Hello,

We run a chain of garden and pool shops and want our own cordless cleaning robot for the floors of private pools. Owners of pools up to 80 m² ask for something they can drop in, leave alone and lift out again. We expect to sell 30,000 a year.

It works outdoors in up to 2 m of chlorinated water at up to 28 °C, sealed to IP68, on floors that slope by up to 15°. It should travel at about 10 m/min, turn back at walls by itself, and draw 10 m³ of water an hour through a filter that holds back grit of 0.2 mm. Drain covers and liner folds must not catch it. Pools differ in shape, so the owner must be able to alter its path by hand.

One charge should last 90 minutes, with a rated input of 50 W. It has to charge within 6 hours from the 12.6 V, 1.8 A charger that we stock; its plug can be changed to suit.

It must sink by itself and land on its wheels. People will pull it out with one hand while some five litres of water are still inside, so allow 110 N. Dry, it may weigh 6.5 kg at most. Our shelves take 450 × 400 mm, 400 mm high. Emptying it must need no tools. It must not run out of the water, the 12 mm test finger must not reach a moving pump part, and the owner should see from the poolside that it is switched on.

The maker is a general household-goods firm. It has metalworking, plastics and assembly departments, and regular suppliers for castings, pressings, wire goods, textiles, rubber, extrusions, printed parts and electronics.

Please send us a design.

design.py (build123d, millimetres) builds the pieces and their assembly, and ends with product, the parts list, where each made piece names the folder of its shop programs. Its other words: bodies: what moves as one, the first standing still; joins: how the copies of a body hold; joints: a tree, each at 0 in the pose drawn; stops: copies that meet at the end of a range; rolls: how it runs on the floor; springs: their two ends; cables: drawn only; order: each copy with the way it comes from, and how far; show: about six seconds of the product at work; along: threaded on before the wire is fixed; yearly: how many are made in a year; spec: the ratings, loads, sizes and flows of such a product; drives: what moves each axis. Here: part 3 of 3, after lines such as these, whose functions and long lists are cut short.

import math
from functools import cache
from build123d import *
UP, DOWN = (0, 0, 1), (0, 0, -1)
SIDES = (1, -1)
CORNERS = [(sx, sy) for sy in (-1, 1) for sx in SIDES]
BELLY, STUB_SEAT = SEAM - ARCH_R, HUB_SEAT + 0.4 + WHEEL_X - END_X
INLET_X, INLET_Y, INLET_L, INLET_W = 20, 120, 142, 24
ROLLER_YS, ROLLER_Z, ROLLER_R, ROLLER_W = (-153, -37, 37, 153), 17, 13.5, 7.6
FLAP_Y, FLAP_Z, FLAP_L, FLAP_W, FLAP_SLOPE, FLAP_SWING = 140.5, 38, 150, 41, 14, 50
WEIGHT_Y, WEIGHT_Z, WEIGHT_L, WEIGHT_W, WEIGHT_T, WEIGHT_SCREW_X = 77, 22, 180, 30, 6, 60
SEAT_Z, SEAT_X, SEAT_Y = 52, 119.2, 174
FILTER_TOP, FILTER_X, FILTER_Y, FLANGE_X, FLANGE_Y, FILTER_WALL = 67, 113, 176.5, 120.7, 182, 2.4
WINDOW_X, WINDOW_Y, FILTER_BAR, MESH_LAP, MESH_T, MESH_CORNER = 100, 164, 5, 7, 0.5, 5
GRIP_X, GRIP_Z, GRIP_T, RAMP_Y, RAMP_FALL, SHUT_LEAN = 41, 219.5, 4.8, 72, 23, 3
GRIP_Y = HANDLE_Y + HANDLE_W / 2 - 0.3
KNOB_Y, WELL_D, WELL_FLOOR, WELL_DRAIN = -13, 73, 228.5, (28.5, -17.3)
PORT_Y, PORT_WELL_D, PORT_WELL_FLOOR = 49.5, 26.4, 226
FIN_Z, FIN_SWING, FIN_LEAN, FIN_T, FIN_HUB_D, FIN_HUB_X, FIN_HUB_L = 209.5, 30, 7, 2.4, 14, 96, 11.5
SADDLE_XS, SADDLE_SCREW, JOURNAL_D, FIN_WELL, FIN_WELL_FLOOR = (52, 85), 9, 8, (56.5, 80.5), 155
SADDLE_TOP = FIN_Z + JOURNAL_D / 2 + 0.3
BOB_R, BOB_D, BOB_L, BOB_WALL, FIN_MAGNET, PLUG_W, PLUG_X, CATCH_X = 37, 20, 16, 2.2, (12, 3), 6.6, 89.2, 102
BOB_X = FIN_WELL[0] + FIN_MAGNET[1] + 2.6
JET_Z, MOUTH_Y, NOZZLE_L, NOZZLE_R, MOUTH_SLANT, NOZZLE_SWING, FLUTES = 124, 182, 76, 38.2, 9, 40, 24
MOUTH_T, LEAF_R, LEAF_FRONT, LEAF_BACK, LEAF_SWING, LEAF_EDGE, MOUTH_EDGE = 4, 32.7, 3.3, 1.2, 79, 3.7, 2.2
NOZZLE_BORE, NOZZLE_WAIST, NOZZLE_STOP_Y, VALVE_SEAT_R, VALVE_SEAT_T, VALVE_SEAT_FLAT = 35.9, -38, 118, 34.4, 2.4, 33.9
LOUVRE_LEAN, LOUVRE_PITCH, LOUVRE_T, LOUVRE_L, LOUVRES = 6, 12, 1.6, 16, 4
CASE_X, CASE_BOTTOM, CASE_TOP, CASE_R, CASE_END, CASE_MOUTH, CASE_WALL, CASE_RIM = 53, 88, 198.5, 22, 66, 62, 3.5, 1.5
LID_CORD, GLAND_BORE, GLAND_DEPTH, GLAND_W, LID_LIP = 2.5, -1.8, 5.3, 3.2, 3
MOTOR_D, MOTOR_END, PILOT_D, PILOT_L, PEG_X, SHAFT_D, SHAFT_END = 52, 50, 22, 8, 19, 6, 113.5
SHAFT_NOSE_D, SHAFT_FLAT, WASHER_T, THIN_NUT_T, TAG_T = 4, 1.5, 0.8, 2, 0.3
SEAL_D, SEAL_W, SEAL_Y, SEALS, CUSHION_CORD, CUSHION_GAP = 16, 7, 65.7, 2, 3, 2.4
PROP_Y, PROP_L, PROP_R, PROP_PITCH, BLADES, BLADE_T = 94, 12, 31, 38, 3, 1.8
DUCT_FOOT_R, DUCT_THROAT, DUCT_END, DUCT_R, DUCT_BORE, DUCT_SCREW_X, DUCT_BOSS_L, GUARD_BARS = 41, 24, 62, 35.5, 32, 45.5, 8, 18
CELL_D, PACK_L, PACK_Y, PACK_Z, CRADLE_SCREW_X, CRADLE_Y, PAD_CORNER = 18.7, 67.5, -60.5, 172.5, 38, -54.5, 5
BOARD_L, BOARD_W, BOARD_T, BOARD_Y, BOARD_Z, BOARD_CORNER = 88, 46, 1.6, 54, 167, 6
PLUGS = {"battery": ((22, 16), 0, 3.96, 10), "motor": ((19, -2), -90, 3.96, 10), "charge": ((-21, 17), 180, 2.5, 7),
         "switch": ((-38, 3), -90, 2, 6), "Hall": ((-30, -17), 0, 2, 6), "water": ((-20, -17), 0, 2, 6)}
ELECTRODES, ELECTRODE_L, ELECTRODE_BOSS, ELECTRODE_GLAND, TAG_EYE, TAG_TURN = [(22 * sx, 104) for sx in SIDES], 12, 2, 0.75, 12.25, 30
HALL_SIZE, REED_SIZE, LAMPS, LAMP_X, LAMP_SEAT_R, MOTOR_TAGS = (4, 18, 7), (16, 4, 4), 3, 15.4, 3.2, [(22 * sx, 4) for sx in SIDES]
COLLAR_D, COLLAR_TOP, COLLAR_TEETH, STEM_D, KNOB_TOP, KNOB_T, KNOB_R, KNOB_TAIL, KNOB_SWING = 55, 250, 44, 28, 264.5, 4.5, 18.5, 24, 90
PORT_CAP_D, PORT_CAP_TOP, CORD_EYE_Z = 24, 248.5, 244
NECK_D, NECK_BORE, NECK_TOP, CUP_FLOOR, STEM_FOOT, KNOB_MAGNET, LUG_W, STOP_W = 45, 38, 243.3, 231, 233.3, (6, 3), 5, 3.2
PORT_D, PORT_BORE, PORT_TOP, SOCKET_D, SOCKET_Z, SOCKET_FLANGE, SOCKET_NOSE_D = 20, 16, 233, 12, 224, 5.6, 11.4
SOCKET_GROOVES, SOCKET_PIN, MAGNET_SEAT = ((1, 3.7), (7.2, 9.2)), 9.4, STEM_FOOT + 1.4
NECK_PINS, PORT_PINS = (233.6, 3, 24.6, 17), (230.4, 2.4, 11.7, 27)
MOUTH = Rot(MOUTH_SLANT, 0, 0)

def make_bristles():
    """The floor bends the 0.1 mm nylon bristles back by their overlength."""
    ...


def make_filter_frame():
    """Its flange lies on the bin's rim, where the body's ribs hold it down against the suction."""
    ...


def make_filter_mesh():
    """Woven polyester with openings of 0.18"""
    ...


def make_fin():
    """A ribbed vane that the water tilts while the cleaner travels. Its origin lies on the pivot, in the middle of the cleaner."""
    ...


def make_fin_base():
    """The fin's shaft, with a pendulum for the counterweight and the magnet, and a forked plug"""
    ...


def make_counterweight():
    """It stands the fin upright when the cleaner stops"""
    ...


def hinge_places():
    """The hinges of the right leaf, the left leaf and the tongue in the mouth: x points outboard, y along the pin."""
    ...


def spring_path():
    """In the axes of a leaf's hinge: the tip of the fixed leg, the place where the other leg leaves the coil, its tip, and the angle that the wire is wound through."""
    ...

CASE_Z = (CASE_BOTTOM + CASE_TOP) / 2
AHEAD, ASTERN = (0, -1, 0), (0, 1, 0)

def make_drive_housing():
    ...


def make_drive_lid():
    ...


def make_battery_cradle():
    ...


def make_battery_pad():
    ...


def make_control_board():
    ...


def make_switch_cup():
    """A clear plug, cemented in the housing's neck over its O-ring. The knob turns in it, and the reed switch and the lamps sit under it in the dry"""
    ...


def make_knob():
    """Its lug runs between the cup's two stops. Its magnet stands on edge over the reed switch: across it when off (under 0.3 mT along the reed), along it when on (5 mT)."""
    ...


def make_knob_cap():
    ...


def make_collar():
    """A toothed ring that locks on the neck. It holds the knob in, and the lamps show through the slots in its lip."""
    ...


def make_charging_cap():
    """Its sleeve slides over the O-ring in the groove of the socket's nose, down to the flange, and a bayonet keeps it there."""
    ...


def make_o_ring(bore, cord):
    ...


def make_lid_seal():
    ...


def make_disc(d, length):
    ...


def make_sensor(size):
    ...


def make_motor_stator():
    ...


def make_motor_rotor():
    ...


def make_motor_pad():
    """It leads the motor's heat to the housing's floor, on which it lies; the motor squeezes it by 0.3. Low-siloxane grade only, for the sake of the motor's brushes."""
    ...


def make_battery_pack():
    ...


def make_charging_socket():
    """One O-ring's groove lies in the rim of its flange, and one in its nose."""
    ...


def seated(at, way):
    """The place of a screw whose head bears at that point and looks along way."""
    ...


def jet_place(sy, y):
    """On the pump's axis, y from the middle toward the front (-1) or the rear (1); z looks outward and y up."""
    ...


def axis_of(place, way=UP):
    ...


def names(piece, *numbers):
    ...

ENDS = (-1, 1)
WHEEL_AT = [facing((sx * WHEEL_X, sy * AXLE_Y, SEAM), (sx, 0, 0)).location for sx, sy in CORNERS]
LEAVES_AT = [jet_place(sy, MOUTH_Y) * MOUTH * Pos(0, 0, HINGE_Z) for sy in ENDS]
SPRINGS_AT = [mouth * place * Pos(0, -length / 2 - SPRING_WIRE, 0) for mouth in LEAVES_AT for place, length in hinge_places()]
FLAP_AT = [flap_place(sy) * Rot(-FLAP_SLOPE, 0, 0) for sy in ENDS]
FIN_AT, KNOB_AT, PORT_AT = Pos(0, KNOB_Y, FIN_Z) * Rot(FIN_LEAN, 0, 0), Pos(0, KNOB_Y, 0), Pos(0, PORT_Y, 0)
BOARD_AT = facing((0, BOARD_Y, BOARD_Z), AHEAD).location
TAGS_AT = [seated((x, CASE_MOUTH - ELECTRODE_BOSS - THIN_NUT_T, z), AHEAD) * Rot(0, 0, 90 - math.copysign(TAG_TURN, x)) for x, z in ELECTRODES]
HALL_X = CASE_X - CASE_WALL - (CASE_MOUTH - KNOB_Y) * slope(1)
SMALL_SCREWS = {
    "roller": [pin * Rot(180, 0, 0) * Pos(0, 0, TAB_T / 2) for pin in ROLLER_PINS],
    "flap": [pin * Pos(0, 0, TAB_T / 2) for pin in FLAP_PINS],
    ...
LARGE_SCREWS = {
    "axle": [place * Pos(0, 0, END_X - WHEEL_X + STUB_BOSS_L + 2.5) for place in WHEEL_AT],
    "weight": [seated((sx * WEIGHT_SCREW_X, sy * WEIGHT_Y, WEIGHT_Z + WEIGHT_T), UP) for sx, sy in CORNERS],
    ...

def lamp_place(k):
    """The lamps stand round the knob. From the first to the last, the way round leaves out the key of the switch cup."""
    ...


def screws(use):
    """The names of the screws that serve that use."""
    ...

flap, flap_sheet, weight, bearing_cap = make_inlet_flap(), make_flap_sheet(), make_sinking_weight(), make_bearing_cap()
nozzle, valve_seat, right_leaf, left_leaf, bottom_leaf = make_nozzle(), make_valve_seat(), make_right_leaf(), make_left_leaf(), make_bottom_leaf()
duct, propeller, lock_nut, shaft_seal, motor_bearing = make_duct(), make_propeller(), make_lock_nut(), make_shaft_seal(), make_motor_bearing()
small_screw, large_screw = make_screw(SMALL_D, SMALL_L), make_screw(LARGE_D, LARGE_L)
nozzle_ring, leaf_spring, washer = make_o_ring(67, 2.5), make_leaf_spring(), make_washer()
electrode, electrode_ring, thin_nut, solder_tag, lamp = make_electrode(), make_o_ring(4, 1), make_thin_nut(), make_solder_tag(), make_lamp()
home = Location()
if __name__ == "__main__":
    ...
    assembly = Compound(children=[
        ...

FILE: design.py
        Pos(0, 0, BELLY) * make_bristles(),  # Bristles-1
        *[place * flap for place in FLAP_AT],  # Inlet flap
        *[place * Pos(0, FLAP_W / 2 + 2.5, -2) * flap_sheet for place in FLAP_AT],  # Flap sheet
        *[Pos(0, sy * WEIGHT_Y, WEIGHT_Z) * weight for sy in ENDS],  # Sinking weight
        Pos(0, 0, SEAT_Z) * make_filter_frame(),  # Filter frame-1
        Pos(0, 0, FILTER_TOP - FILTER_WALL - MESH_T) * make_filter_mesh(),  # Filter mesh-1
        FIN_AT * make_fin(),  # Fin-1
        FIN_AT * make_fin_base(),  # Fin base-1
        FIN_AT * seated((BOB_X, 0, -BOB_R), (1, 0, 0)) * make_counterweight(),  # Counterweight-1
        FIN_AT * seated((FIN_WELL[0] + 1, 0, -BOB_R), (1, 0, 0)) * make_disc(*FIN_MAGNET),  # Fin magnet-1
        *[Pos(x, KNOB_Y, SADDLE_TOP) * bearing_cap for x in SADDLE_XS],  # Fin bearing cap
        *[jet_place(sy, MOUTH_Y) * nozzle for sy in ENDS],  # Nozzle
        *[jet_place(sy, MOUTH_Y) * MOUTH * Pos(0, 0, -MOUTH_T) * Rot(LOUVRE_LEAN, 0, 0) * valve_seat for sy in ENDS],  # Valve seat
        *[place * right_leaf for place in LEAVES_AT],  # Right leaf
        *[place * left_leaf for place in LEAVES_AT],  # Left leaf
        *[place * bottom_leaf for place in LEAVES_AT],  # Bottom leaf
        *[place * leaf_spring for place in SPRINGS_AT],  # Leaf return spring
        *[jet_place(sy, CASE_END + DUCT_END - 1.3) * nozzle_ring for sy in ENDS],  # Nozzle O-ring
        home * make_drive_housing(),  # Drive housing-1
        home * make_drive_lid(),  # Drive lid-1
        seated((0, CASE_MOUTH - GLAND_DEPTH + GLAND_W / 2, CASE_Z), AHEAD) * make_lid_seal(),  # Lid O-ring-1
        jet_place(-1, 0) * make_motor_stator(),  # Motor stator-1
        jet_place(-1, 0) * make_motor_rotor(),  # Motor rotor-1
        *[jet_place(sy, MOTOR_END + 1) * motor_bearing for sy in ENDS],  # Motor bearing
        jet_place(1, MOTOR_END + CUSHION_GAP / 2) * make_o_ring(PILOT_D, CUSHION_CORD),  # Motor cushion-1
        home * make_motor_pad(),  # Motor pad-1
        *[jet_place(sy, SEAL_Y + k * SEAL_W) * shaft_seal for sy in ENDS for k in range(SEALS)],  # Shaft seal
        *[jet_place(sy, PROP_Y) * propeller for sy in ENDS],  # Propeller
        *[jet_place(sy, y) * washer for sy in ENDS for y in (PROP_Y - WASHER_T, PROP_Y + PROP_L)],  # Propeller washer
        *[jet_place(sy, PROP_Y + PROP_L + WASHER_T) * lock_nut for sy in ENDS],  # Propeller nut
        *[jet_place(sy, CASE_END) * duct for sy in ENDS],  # Duct
        seated((0, PACK_Y + PACK_L, PACK_Z), AHEAD) * make_battery_pack(),  # Battery pack-1
        seated((0, CASE_WALL - CASE_END, PACK_Z), ASTERN) * make_battery_pad(),  # Battery pad-1
        home * make_battery_cradle(),  # Battery cradle-1
        BOARD_AT * make_control_board(),  # Control board-1
        *[seated((x, CASE_END, z), ASTERN) * electrode for x, z in ELECTRODES],  # Water electrode
        *[seated((x, CASE_END - ELECTRODE_GLAND / 2, z), ASTERN) * electrode_ring for x, z in ELECTRODES],  # Electrode O-ring
        *[place * Pos(0, 0, z) * thin_nut for z in (-THIN_NUT_T, TAG_T) for place in TAGS_AT],  # Electrode nut
        *[place * solder_tag for place in TAGS_AT],  # Electrode tag
        Pos(HALL_X, KNOB_Y, FIN_Z - BOB_R) * Rot(0, 0, -1) * Pos(-HALL_SIZE[0] / 2, 0, -HALL_SIZE[2] / 2) * make_sensor(HALL_SIZE),  # Fin Hall sensor-1
        KNOB_AT * make_switch_cup(),  # Switch cup-1
        KNOB_AT * Pos(0, 0, CUP_FLOOR - 2 - REED_SIZE[2]) * Rot(0, 0, 90) * make_sensor(REED_SIZE),  # Reed switch-1
        *[lamp_place(k) * lamp for k in range(LAMPS)],  # Lamp
        KNOB_AT * Pos(0, 0, NECK_TOP - 1.5) * make_o_ring(37, 2),  # Cup O-ring-1
        KNOB_AT * Pos(0, 0, NECK_TOP - 1.6) * make_o_ring(27.5, 2),  # Knob O-ring-1
        KNOB_AT * make_knob(),  # Switch knob-1
        KNOB_AT * seated((-KNOB_MAGNET[1] / 2, 0, MAGNET_SEAT + KNOB_MAGNET[0] / 2), (1, 0, 0)) * make_disc(*KNOB_MAGNET),  # Knob magnet-1
        KNOB_AT * Pos(0, 0, KNOB_TOP - KNOB_T) * make_knob_cap(),  # Knob cap-1
        KNOB_AT * make_collar(),  # Collar-1
        PORT_AT * Pos(0, 0, SOCKET_Z) * make_charging_socket(),  # Charging socket-1
        PORT_AT * Pos(0, 0, SOCKET_Z + sum(SOCKET_GROOVES[0]) / 2) * make_o_ring(12.5, 2),  # Socket O-ring-1
        PORT_AT * Pos(0, 0, SOCKET_Z + sum(SOCKET_GROOVES[1]) / 2) * make_o_ring(9, 1.5),  # Cap O-ring-1
        PORT_AT * make_charging_cap(),  # Charging cap-1
        *[place * small_screw for places in SMALL_SCREWS.values() for place in places],  # Small screw
        *[place * large_screw for places in LARGE_SCREWS.values() for place in places],  # Large screw
    ])


def made(folder, material, finish, **more):
    return {"folder": folder, "material": material, "finish": finish, **more}


def bought(name, material, finish, **more):
    return {"bought": name, "material": material, "finish": finish, **more}


def thread(male, d, pitch, start, end):
    return {"male": male, "d": d, "pitch": pitch, "from": list(start), "to": list(end)}


def put(copies, way, travel, **more):
    return {"put": [copies] if isinstance(copies, str) else copies, "from": list(way), "travel": travel, **more}


def hinge(name, on, place, way=UP, **more):
    return {"name": name, "type": "hinge", "on": on, "moves": name, **axis_of(place, way), **more}


def waypoint(at, way, body="frame"):
    return [body, [round(v, 2) for v in at], [round(v, 3) for v in Vector(*way).normalized()]]


def wire(d, colour, plug, pin, *points):
    """A lead inside the sealed drive: through (point, direction) pairs to that pin of a header on the board."""
    (x, y), turn, pitch, height = PLUGS[plug]
    ends = [((BOARD_AT * Pos(x, y, BOARD_T + height + above) * Rot(0, 0, turn) * Pos((pin - 1) * pitch, 0, 0)).position, ASTERN) for above in (2, 0)]
    return {"d": d, "finish": f"{colour} plastic", "through": [waypoint(at, way) for at, way in (*points, *ends)]}


def service_loop(x, y, top, bottom):
    """Slack that lies beside the motor, so that the lid comes clear of the shaft with its leads plugged in."""
    return ((x, 2, top), AHEAD), ((x, y, (top + bottom) / 2), DOWN), ((x, 2, bottom), ASTERN)


GREY, RED, BLACK, PALE, DARK = "#a9abad plastic", "#f5330f plastic", "#242426 plastic", "#e2e1dc plastic", "#55585c plastic"
MOTOR = "brushed DC motor 52 mm, 12 V 50 W, 3000 rpm, 0.12 N m, 6 mm ground stainless shaft in ball bearings, stepped to M4 at both ends, with suppression capacitors"
WHEELS = ["front fin-side wheel", "front plain-side wheel", "rear fin-side wheel", "rear plain-side wheel"]
ROLLERS = [f"belly roller {k}" for k in (1, 2, 3, 4)]
END_NAMES, LEAVES = ("front", "rear"), ("Right leaf", "Left leaf", "Bottom leaf")
X, NEG_X = (1, 0, 0), (-1, 0, 0)


def leaves_at(end, angle):
    return {f"{end} {name.lower()}": angle for name in LEAVES}


def leaf_steps(k, sy):
    """Each leaf takes its spring on its pin, and goes into the nozzle from behind."""
    for n, name in enumerate(LEAVES, 3 * k):
        group = f"{END_NAMES[k]} {name.lower()} with spring"
        yield {"group": group, "steps": [{"put": [f"{name}-{k + 1}"]}, put(f"Leaf return spring-{n + 1}", axis_of(SPRINGS_AT[n], AHEAD)["axis"], 6)]}
        yield put(f"@{group}", (0, -sy, 0), 85)

def leaf_springs():
    foot, _, tip, _ = spring_path()
    hinges = [(end, name.lower()) for end in END_NAMES for name in LEAVES]
    return [{"copy": f"Leaf return spring-{n}", "from": [f"{end} nozzle", axis_of(place * Pos(foot))["at"]], "to": [f"{end} {name}", axis_of(place * Pos(tip))["at"]]}
            for n, (place, (end, name)) in enumerate(zip(SPRINGS_AT, hinges), 1)]


def flaps_at(angle):
    return {f"{end} inlet flap": angle for end in END_NAMES}


DRIVE_STEPS = [
    {"put": ["Drive housing-1"]},
    put("Shaft seal-1", AHEAD, 20),
    put("Shaft seal-2", AHEAD, 12),
    put("Fin Hall sensor-1", ASTERN, 90),
    put("Battery pad-1", ASTERN, 130),
    put("Battery pack-1", ASTERN, 130),
    put("Battery cradle-1", ASTERN, 130),
    put(screws("cradle"), ASTERN, 130),
    put("Motor pad-1", ASTERN, 130),
    put(["Motor stator-1", "Motor rotor-1", *names("Motor bearing", 1, 2)], ASTERN, 180),
    put("Motor cushion-1", ASTERN, 70),
    {"group": "socket", "steps": [{"put": ["Charging socket-1"]}, put("Socket O-ring-1", DOWN, 16), put("Cap O-ring-1", UP, 6)]},
    put("@socket", UP, 32),
    {"group": "switch", "steps": [{"put": ["Switch cup-1"]}, put(["Reed switch-1", *names("Lamp", 1, 2, 3)], DOWN, 10), put("Cup O-ring-1", DOWN, 22)]},
    put("@switch", UP, 25),
    {"group": "lid", "steps": [
        {"put": ["Drive lid-1"]}, put("Shaft seal-3", ASTERN, 20), put("Shaft seal-4", ASTERN, 12), put(names("Electrode O-ring", 1, 2), ASTERN, 20), put(names("Water electrode", 1, 2), ASTERN, 30),
        put(names("Electrode nut", 1, 2), AHEAD, 15), put(names("Electrode tag", 1, 2), AHEAD, 15), put(names("Electrode nut", 3, 4), AHEAD, 15),
        put("Lid O-ring-1", AHEAD, 15), put("Control board-1", AHEAD, 15), put(screws("board"), AHEAD, 15)]},
    put("@lid", ASTERN, 70),
    put(screws("lid"), ASTERN, 25),
    *[step for k, sy in enumerate(ENDS) for step in (
        *[put(name, (0, sy, 0), 25) for name in (f"Propeller washer-{2 * k + 1}", f"Propeller-{k + 1}", f"Propeller washer-{2 * k + 2}", f"Propeller nut-{k + 1}")], put(f"Duct-{k + 1}", (0, sy, 0), 55),
        put(screws("duct")[2 * k:2 * k + 2], (0, sy, 0), 70), put(f"Nozzle O-ring-{k + 1}", (0, sy, 0), 8))],
]
TOP_STEPS = [
    {"put": ["Main body-1"]},
    # Weight and magnet are laid in the base's mould, and come out of it as one piece with the base
    {"group": "pendulum", "steps": [{"put": ["Fin base-1"]}, put("Counterweight-1", X, 25), put("Fin magnet-1", NEG_X, 10)]},
    put("@pendulum", UP, 70),
    put(names("Fin bearing cap", 1, 2), UP, 10),
    put(screws("saddle"), UP, 15),
    put("Upper cover-1", UP, 120),
    put(screws("stripe"), DOWN, 160),
    {"put": ["Fin side cover-1"], "path": [[16, 0, 0], [0, 0, 230]]},
    {"put": ["Plain side cover-1"], "path": [[-16, 0, 0], [0, 0, 230]]},
    put(screws("cover"), DOWN, 130),
    {"group": "drive", "steps": DRIVE_STEPS},
    put("@drive", DOWN, 230),
    put(screws("drive"), DOWN, 150),
    *[step for k, sy in enumerate(ENDS) for step in (
        {"group": f"{END_NAMES[k]} jet", "steps": [{"put": [f"Nozzle-{k + 1}"]}, *leaf_steps(k, sy), put(f"Valve seat-{k + 1}", (0, -sy, 0), 85)]},
        put(f"@{END_NAMES[k]} jet", (0, sy, 0), 90))],
    put(screws("stop"), DOWN, 40),
    {"group": "knob", "steps": [{"put": ["Switch knob-1"]}, put("Knob magnet-1", UP, 30), put("Knob O-ring-1", DOWN, 14)]},
    put("@knob", UP, 22),
    put("Collar-1", UP, 36, turn={**axis_of(KNOB_AT), "angle": NECK_PINS[3]}),
    put("Knob cap-1", UP, 8),
    put("Charging cap-1", UP, 25, turn={**axis_of(PORT_AT), "angle": PORT_PINS[3]}),
]
TRAY_STEPS = [
    {"put": ["Tray-1"]},
    *[step for k in (1, 2, 3, 4) for step in (
        {"group": f"roller {k}", "steps": [{"put": [f"Axle pin-{k}"]}, put(f"Belly roller-{k}", NEG_X, 22)]}, put(f"@roller {k}", DOWN, 30))],
    put(screws("roller"), DOWN, 22),
    put(names("Sinking weight", 1, 2), UP, 65),
    put(screws("weight"), UP, 70),
    *[step for k, sy in enumerate(ENDS) for step in (
        {"group": f"{END_NAMES[k]} flap", "steps": [{"put": [f"Inlet flap-{k + 1}"]}, put(f"Flap sheet-{k + 1}", DOWN, 20), put(f"Axle pin-{5 + 2 * k}", (-sy, 0, 0), 26), put(f"Axle pin-{6 + 2 * k}", (sy, 0, 0), 26)]},
        put(f"@{END_NAMES[k]} flap", UP, 55))],
    put(screws("flap"), UP, 45),
    *[put(f"{name}", (sx, 0, 0), 45) for k, (sx, _) in enumerate(CORNERS) for name in (f"Wheel-{k + 1}", f"Stub axle-{k + 1}", screws("axle")[k], f"Hub cap-{k + 1}")],
    {"group": "brush", "steps": [{"put": ["Brush bar-1"]}, put("Bristles-1", DOWN, 10)]},
    put("@brush", DOWN, 30),
    # The mesh is laid in the frame's mould, and comes out of it as one piece with the frame
    {"group": "filter", "steps": [{"put": ["Filter frame-1"]}, put("Filter mesh-1", DOWN, 16)]},
    put("@filter", UP, 80),
]

# Rails: 11.1 V (12.6 V full) from the pack, through its protection board and a 10 A fuse: 4.5 A at the rated 50 W (1.5 h of the 7 Ah), 9 A at most.
#        5 V, 60 mA from a linear regulator behind the reed switch, so that the knob cuts the controller and with it the bridge.
# Motor: H-bridge of four MOSFETs (35 A and more) with a shunt and its amplifier, two 1 mm2 leads to a 10 A plug. No brake, no encoder.
#        It loses 12 W at the rated 50 W: in water of 28 C, with the pad under it, its can reaches 71 C and the cells 46 C.
#        By its thermistor, the pack's own board cuts out at 60 C and refuses charge above 45 C.
# Charging socket: 12.6 V 1.8 A through an ideal diode, which keeps its pins dead and lets the cells reach 4.2 V; two 0.35 mm2 leads.
# Reed switch and lamps: four leads, and links from lamp to lamp. Fin Hall sensor (24 mT with the fin upright): three leads, to an analogue input. Water electrodes: two leads, to another.
MOTOR_TAG_Z, LEAD_Z = JET_Z + MOTOR_TAGS[0][1], PACK_Z + CELL_D + 1.3
SWITCH_LEADS = [("orange", 0, -5, -REED_SIZE[2] - 2), ("orange", 0, 5, -REED_SIZE[2] - 2), ("blue", LAMP_X - 1.25, 0, -11.5), ("black", LAMP_X + 1.25, 0, -11.5)]
TAG_EYES = [(place * Pos(TAG_EYE, 0, TAG_T / 2)).position for place in TAGS_AT]
CORD_KNOT = waypoint((-20, 27, 250), (0.6, -0.7, 0.3))
CABLES = [
    *[wire(2, colour, "battery", pin, ((12 - 4 * pin, PACK_Y + PACK_L + 3, PACK_Z), ASTERN), ((21, 18 + 3 * pin, 171), X), *service_loop(32.5 + 3 * pin, -14, 160, 134), ((30 + 3 * pin, 24, 164), (-0.2, 0.3, 1)))
      for pin, colour in ((1, "red"), (2, "black"))],
    wire(2, "red", "motor", 2, ((PEG_X + 5.4, MOTOR_END + 2.5, MOTOR_TAG_Z), X), ((37, 42, 133), (0, -0.9, 0.4)), ((27, 28, 150), (-0.6, 0, 0.8))),
    wire(2, "black", "motor", 1, ((-PEG_X - 5.4, MOTOR_END + 2.5, MOTOR_TAG_Z), NEG_X), ((-37, 40, 134), (0, -0.9, 0.4)), ((-20, 20, 153), (1, 0, 0.2)), ((6, 21, 160), (1, 0.2, 0.3))),
    *[wire(1.4, colour, "charge", pin, ((x, PORT_Y, SOCKET_Z - SOCKET_PIN), DOWN), ((x, PORT_Y - 1, 196), (0, -0.2, -1)), ((x, 38, 188), AHEAD), ((x - 4, 24, 188), (-0.3, -1, 0)), ((-14, 17 - x / 2, 187), NEG_X), ((-23.3 - x * 0.6, 27, 185), ASTERN))
      for pin, colour, x in ((1, "red", -2), (2, "black", 2))],
    *[wire(1, colour, "switch", k + 1, ((x, KNOB_Y + y, CUP_FLOOR + z), DOWN), ((1.5 * k - 4, KNOB_Y + 7, 202), (0, 0.3, -1)), ((1.5 * k - 4, 3, LEAD_Z), ASTERN), ((1.5 * k - 4, 11, LEAD_Z), ASTERN),
           ((-20, 22, 178 - 1.5 * k), (-0.8, 0, -0.5)), *service_loop(-37 - 1.4 * k, -14, 160, 136), ((-37 - 1.4 * k, 27, 158), (0, 0.4, 1))) for k, (colour, x, y, z) in enumerate(SWITCH_LEADS)],
    *[wire(1, colour, "Hall", k + 1, ((HALL_X - 2, KNOB_Y + HALL_SIZE[1] / 2, FIN_Z - BOB_R + 1.5 * (k - 1)), ASTERN), ((42 + 1.4 * k, 11, 166), DOWN), *service_loop(42 + 1.4 * k, -20, 159, 140),
           ((32, 16 + 1.4 * k, 153), (-1, 0.2, 0.3)), ((-14, 27, 158 + 1.5 * k), (-1, 0.3, -0.2)))
      for k, colour in enumerate(("red", "yellow", "black"))],
    wire(1, "green", "water", 1, (TAG_EYES[1], AHEAD), ((-30, 43, 119), (-0.15, -0.6, 0.8)), ((-25, 34, 142), (0.4, 0, 1))),
    wire(1, "green", "water", 2, (TAG_EYES[0], AHEAD), ((27, 45, 108), (-0.4, -0.4, -0.8)), ((10, 42, 96), (-1, 0, -0.2)), ((-12, 40, 96.5), (-1, 0, 0.3)), ((-30, 37, 116), (-0.1, -0.1, 1)), ((-23, 32, 143), (0.5, 0, 1))),
    # Links from each lamp to the next, so that two leads feed all three
    *[{"d": 0.8, "finish": f"{colour} plastic", "through": [waypoint(*axis_of(lamp_place(k + part) * Pos(x, y, -2), AHEAD).values()) for part, y in ((0, -0.25), (0.5, 0), (1, 0.25))]}
      for k in range(LAMPS - 1) for colour, x in (("blue", -1.25), ("black", 1.25))],
    # The cord that keeps the charging cap: a loop through its eye, and on to the tail of the knob
    {"d": 1.2, "finish": "black rubber", "through": [
        waypoint((-19, 28.5, 249), (0.9, 0.4, -0.1)), waypoint((9, 42, CORD_EYE_Z + 1), ASTERN), waypoint((3, PORT_Y, CORD_EYE_Z), NEG_X), waypoint((-3, PORT_Y, CORD_EYE_Z), NEG_X),
        waypoint((-19, 55, CORD_EYE_Z + 1), NEG_X), waypoint((-31, 42, CORD_EYE_Z + 4), AHEAD), CORD_KNOT,
        waypoint((0, KNOB_Y + KNOB_TAIL, KNOB_TOP - KNOB_T - 1), UP, "switch knob"), waypoint((0, KNOB_Y + KNOB_TAIL, KNOB_TOP + 0.5), UP, "switch knob")]},
]

product = {
    "name": "Cordless underwater pool cleaning robot",
    "yearly": 30000,
    "pieces": {
        "Tray": made("tray", "ASA", GREY),
        "Main body": made("main_body", "ASA", GREY),
        "Upper cover": made("upper_cover", "ASA", GREY),
        "Fin side cover": made("fin_side_cover", "ASA", RED),
        "Plain side cover": made("plain_side_cover", "ASA", RED),
        "Wheel": made("wheel", "PP", BLACK),
        "Hub cap": made("hub_cap", "PP", RED),
        "Stub axle": made("stub_axle", "acetal (POM)", BLACK),
        "Belly roller": made("belly_roller", "acetal (POM)", PALE),
        "Axle pin": made("axle_pin", "PP-GF30", PALE),
        "Brush bar": made("brush_bar", "ABS", PALE),
        "Bristles": bought("strip brush insert 200 mm, 40 nylon tufts in an ABS backing", "ABS", BLACK, grams=5),
        "Inlet flap": made("inlet_flap", "ABS", GREY),
        "Flap sheet": made("flap_sheet", "rubber EPDM", "black rubber"),
        "Sinking weight": made("sinking_weight", "stainless steel 316", "stainless steel"),
        "Filter frame": made("filter_frame", "PP", "white plastic"),
        "Filter mesh": made("filter_mesh", "fabric", "#c8c8c8 plastic"),
        "Fin": made("fin", "PP", GREY),
        "Fin base": made("fin_base", "PP", GREY),
        "Counterweight": made("counterweight", "stainless steel 316", "stainless steel"),
        "Fin magnet": bought("MAGNET 12x3", "neodymium, epoxy coated", "black paint"),
        "Fin bearing cap": made("fin_bearing_cap", "ASA", GREY),
        "Nozzle": made("nozzle", "ASA", BLACK),
        "Valve seat": made("valve_seat", "ASA", BLACK),
        "Right leaf": made("right_leaf", "acetal (POM)", PALE),
        "Left leaf": made("left_leaf", "acetal (POM)", PALE),
        "Bottom leaf": made("bottom_leaf", "acetal (POM)", PALE),
        "Leaf return spring": made("leaf_return_spring", "stainless spring steel 301", "stainless steel", flexible=True),
        "Nozzle O-ring": bought("ORING 67x2.5", "rubber EPDM", "black rubber"),
        "Drive housing": made("drive_housing", "PC-ABS", GREY),
        "Drive lid": made("drive_lid", "PC-ABS", GREY),
        "Lid O-ring": bought("O-ring 116 x 2.5, EPDM, laid round the lid's spigot", "rubber EPDM", "black rubber", grams=2),
        "Motor stator": bought(MOTOR, "steel", "zinc steel", grams=560),
        "Motor rotor": bought(MOTOR, "stainless steel 316", "stainless steel", grams=280, threads=[thread(True, SHAFT_NOSE_D, 0.7, (0, 0, s * (PROP_Y + PROP_L - 1)), (0, 0, s * SHAFT_END)) for s in SIDES]),
        "Motor bearing": bought(MOTOR, "steel", "steel", grams=5),
        "Motor cushion": bought("ORING 22x3", "rubber EPDM", "black rubber"),
        "Motor pad": bought("soft heat-conducting silicone pad 40 x 74, 2 W/mK, moulded to the motor's curve", "rubber silicone", "black rubber", grams=55),
        "Shaft seal": bought("rotary shaft seal 6 x 16 x 7, type A, FKM with stainless spring", "rubber FKM", "black rubber", grams=2.7),
        "Propeller": made("propeller", "PP-GF30", BLACK),
        "Propeller washer": bought("ISO7089 M4", "stainless steel 316", "stainless steel"),
        "Propeller nut": bought("ISO10511 M4", "stainless steel 316", "stainless steel"),
        "Duct": made("duct", "ABS", DARK),
        "Battery pack": bought("lithium-ion battery pack 3S2P 18650, 11.1 V 7 Ah, with thermistor and a protection board that refuses charge above 45 C", "lithium-ion cells", "#2a62c9 plastic", grams=320),
        "Battery pad": made("battery_pad", "foam", "black foam"),
        "Battery cradle": made("battery_cradle", "ABS V0", DARK),
        "Control board": made("control_board", "FR4", "#1d6b3c plastic"),
        "Water electrode": bought("ISO7045 M4x12", "stainless steel 316", "stainless steel"),
        "Electrode O-ring": bought("ORING 4x1", "rubber EPDM", "black rubber"),
        "Electrode nut": bought("ISO4035 M4", "stainless steel 316", "stainless steel"),
        "Electrode tag": bought("solder tag M4, straight, tinned", "brass", "tin", grams=0.15),
        "Fin Hall sensor": bought("linear Hall sensor 5 V, 50 mV/mT, potted 18 x 7 x 4, three leads", "epoxy", BLACK, grams=2),
        "Switch cup": made("switch_cup", "PC", "clear"),
        "Reed switch": bought("reed switch 100 V 0.5 A, closes at 1.5 mT, potted 16 x 4 x 4, two leads", "epoxy", BLACK, grams=1),
        "Lamp": bought("LED 3", "epoxy", "blue plastic"),
        "Cup O-ring": bought("ORING 37x2", "rubber EPDM", "black rubber"),
        "Knob O-ring": bought("ORING 27.5x2", "rubber EPDM", "black rubber"),
        "Switch knob": made("switch_knob", "ASA", BLACK),
        "Knob magnet": bought("MAGNET 6x3", "neodymium, epoxy coated", "black paint"),
        "Knob cap": made("knob_cap", "ASA", BLACK),
        "Collar": made("collar", "ASA", GREY),
        "Charging socket": bought("sealed charging socket, 2 gold-plated pins, 12 mm, 24 V 3 A, IP68", "PA6", BLACK, grams=5),
        "Socket O-ring": bought("ORING 12.5x2", "rubber EPDM", "black rubber"),
        "Cap O-ring": bought("ORING 9x1.5", "rubber EPDM", "black rubber"),
        "Charging cap": made("charging_cap", "ASA", GREY),
        "Small screw": bought("TAPPING 2.9x9.5", "stainless steel 316", "stainless steel"),
        "Large screw": bought("TAPPING 3.5x16", "stainless steel 316", "stainless steel"),
    },
    "bodies": {
        "frame": ["Tray-1", "Main body-1"],
        "pump": ["Motor rotor-1", *names("Propeller", 1, 2), *names("Propeller washer", 1, 2, 3, 4), *names("Propeller nut", 1, 2)],
        "fin": ["Fin-1", "Fin base-1", "Counterweight-1", "Fin magnet-1"],
        "switch knob": ["Switch knob-1", "Knob cap-1", "Knob magnet-1"],
        **{name: [f"Wheel-{k}", f"Hub cap-{k}"] for k, name in enumerate(WHEELS, 1)},
        **{name: [f"Belly roller-{k}"] for k, name in enumerate(ROLLERS, 1)},
        **{f"{end} nozzle": [f"Nozzle-{k}", f"Valve seat-{k}", *names("Leaf return spring", 3 * k - 2, 3 * k - 1, 3 * k)] for k, end in enumerate(END_NAMES, 1)},
        **{f"{end} {name.lower()}": [f"{name}-{k}"] for k, end in enumerate(END_NAMES, 1) for name in LEAVES},
        **{f"{end} inlet flap": [f"Inlet flap-{k}", f"Flap sheet-{k}"] for k, end in enumerate(END_NAMES, 1)},
    },
    "joins": [
        ["Fin side cover-1", "Tray-1", "snap"], ["Plain side cover-1", "Tray-1", "snap"], ["Brush bar-1", "Tray-1", "snap"], ["Fin-1", "Fin base-1", "snap"],
        ["Collar-1", "Drive housing-1", "snap"], ["Charging cap-1", "Drive housing-1", "snap"],  # both are bayonets with a click
        *[[f"Hub cap-{k}", f"Wheel-{k}", "snap"] for k in (1, 2, 3, 4)],
        ["Bristles-1", "Brush bar-1", "glue"], ["Filter frame-1", "Filter mesh-1", "overmould"],
        ["Fin base-1", "Counterweight-1", "overmould"], ["Fin base-1", "Fin magnet-1", "overmould"],  # the magnet is magnetised after moulding
        ["Knob magnet-1", "Switch knob-1", "glue"], ["Knob cap-1", "Switch knob-1", "glue"],
        ["Switch cup-1", "Drive housing-1", "glue"], ["Reed switch-1", "Switch cup-1", "glue"], *[[name, "Switch cup-1", "glue"] for name in names("Lamp", 1, 2, 3)],
        ["Fin Hall sensor-1", "Drive housing-1", "glue"], ["Charging socket-1", "Drive housing-1", "glue"], ["Battery pad-1", "Drive housing-1", "glue"], ["Motor pad-1", "Drive housing-1", "glue"],
        *[[seal, "Drive housing-1", "press"] for seal in names("Shaft seal", 1, 2)], *[[seal, "Drive lid-1", "press"] for seal in names("Shaft seal", 3, 4)],
        *[join for k in (1, 2) for join in ([f"Valve seat-{k}", f"Nozzle-{k}", "glue"], [f"Flap sheet-{k}", f"Inlet flap-{k}", "glue"])],
    ],
    "joints": [
        hinge("pump", "frame", Pos(0, 0, JET_Z), ASTERN),
        hinge("fin", "frame", FIN_AT * Pos(FIN_HUB_X, 0, 0), X, range=[-FIN_SWING - FIN_LEAN, FIN_SWING - FIN_LEAN], holds_by="load"),
        hinge("switch knob", "frame", KNOB_AT * Pos(0, 0, NECK_TOP), range=[0, KNOB_SWING], holds_by=["Knob O-ring-1", "Switch knob-1"]),
        *[hinge(name, "frame", Pos(*(place * Pos(0, 0, 10)).position), X) for name, place in zip(WHEELS, WHEEL_AT)],
        *[hinge(name, "frame", Pos(0, y, ROLLER_Z), X) for name, y in zip(ROLLERS, ROLLER_YS)],
        *[hinge(f"{end} nozzle", "frame", jet_place(sy, NOZZLE_STOP_Y), range=[-NOZZLE_SWING, NOZZLE_SWING], holds_by=[f"Nozzle O-ring-{k}", f"Nozzle-{k}"]) for k, end, sy in zip((1, 2), END_NAMES, ENDS)],
        *[hinge(f"{end} {name.lower()}", f"{end} nozzle", mouth * place, ASTERN, range=[0, LEAF_SWING], holds_by="load") for end, mouth in zip(END_NAMES, LEAVES_AT) for name, (place, _) in zip(LEAVES, hinge_places())],
        *[hinge(f"{end} inlet flap", "frame", place, X, range=[0, FLAP_SWING], holds_by="load") for end, place in zip(END_NAMES, FLAP_AT)],
    ],
    "stops": [
        *[{"joint": "fin", "at": s * FIN_SWING - FIN_LEAN, "between": ["Fin base-1", "Main body-1"]} for s in SIDES],
        *[{"joint": "switch knob", "at": at, "between": ["Switch knob-1", "Switch cup-1"]} for at in (0, KNOB_SWING)],
        *[{"joint": f"{end} nozzle", "at": at, "between": [f"Nozzle-{k + 1}", screws("stop")[k]]} for k, end in enumerate(END_NAMES) for at in (-NOZZLE_SWING, NOZZLE_SWING)],
        *[{"joint": f"{end} {name.lower()}", "at": at, "between": [f"{name}-{k}", f"{other}-{k}"]} for k, end in enumerate(END_NAMES, 1) for name in LEAVES for at, other in ((0, "Valve seat"), (LEAF_SWING, "Nozzle"))],
        *[{"joint": f"{end} inlet flap", "at": at, "between": [f"{piece}-{k}", other]} for k, end in enumerate(END_NAMES, 1) for at, piece, other in ((0, "Flap sheet", "Tray-1"), (FLAP_SWING, "Inlet flap", "Filter mesh-1"))],
    ],
    "springs": leaf_springs(),
    "drives": [{"joint": "pump", "by": ["Motor stator-1", "Motor rotor-1"], "rated": 0.12, "peak": 0.3, "speed": 18000, "brake": False}],
    # The jet alone pushes it: no wheel is driven, and the belly rollers touch only drains and folds
    "rolls": {"along": [0, -1, 0], "wheels": [[name, f"Wheel-{k}"] for k, name in enumerate(WHEELS, 1)]},
    # Supply: 11.1 V pack, 10 A fuse, H-bridge for the one motor; 5 V behind the reed switch for controller, Hall sensor, electrodes and lamps
    "cables": CABLES,
    "order": [*TRAY_STEPS, {"group": "top", "steps": TOP_STEPS}, put("@top", UP, 130), put("Fin-1", X, 14)],
    "show": [
        {"move": {"switch knob": KNOB_SWING, "rear nozzle": 30}, "seconds": 0.8},
        {"light": True, "seconds": 0.2},
        {"move": {"pump": -720, **leaves_at("rear", 60), **flaps_at(35), "fin": -25 - FIN_LEAN, "roll": 50}, "seconds": 0.7},
        {"move": {"pump": -2880, "roll": 300}, "seconds": 1.5, "steady": True},
        {"move": {**leaves_at("rear", 0), **flaps_at(0), "fin": -FIN_LEAN}, "seconds": 0.6},
        {"move": {"pump": -2160, **leaves_at("front", 60), **flaps_at(35), "fin": 25 - FIN_LEAN, "roll": 250}, "seconds": 0.7},
        {"move": {"pump": 0, "roll": 0}, "seconds": 1.5, "steady": True},
    ],
    "spec": {"grams": 5775, "size": [361, 399, None], "volts": 12.6, "watts": 50, "run_hours": 1.5, "ip": 68, "depth_m": 2, "rpm": 3000, "use": "outdoor, wet, swimming pool",
             # It is lifted out by its handle with five litres of water in it. The 0.2 bar of 2 m of water act from outside, and from inside only in the leak test
             "loads": [{"on": "Upper cover-1", "newtons": 110, "way": list(UP), "at": [0, GRIP_Y + GRIP_T / 2, GRIP_Z]}, {"in": "Drive housing-1", "bar": 0.2}],
             "flows": [{"of": "water", "bar": 0.02, "in": [INLET_X, -INLET_Y, BELLY + 3], "out": [12, MOUTH_Y - 30, JET_Z], "open": {**flaps_at(35), **leaves_at("rear", 60)}, "shut": flaps_at(0)}]},
}
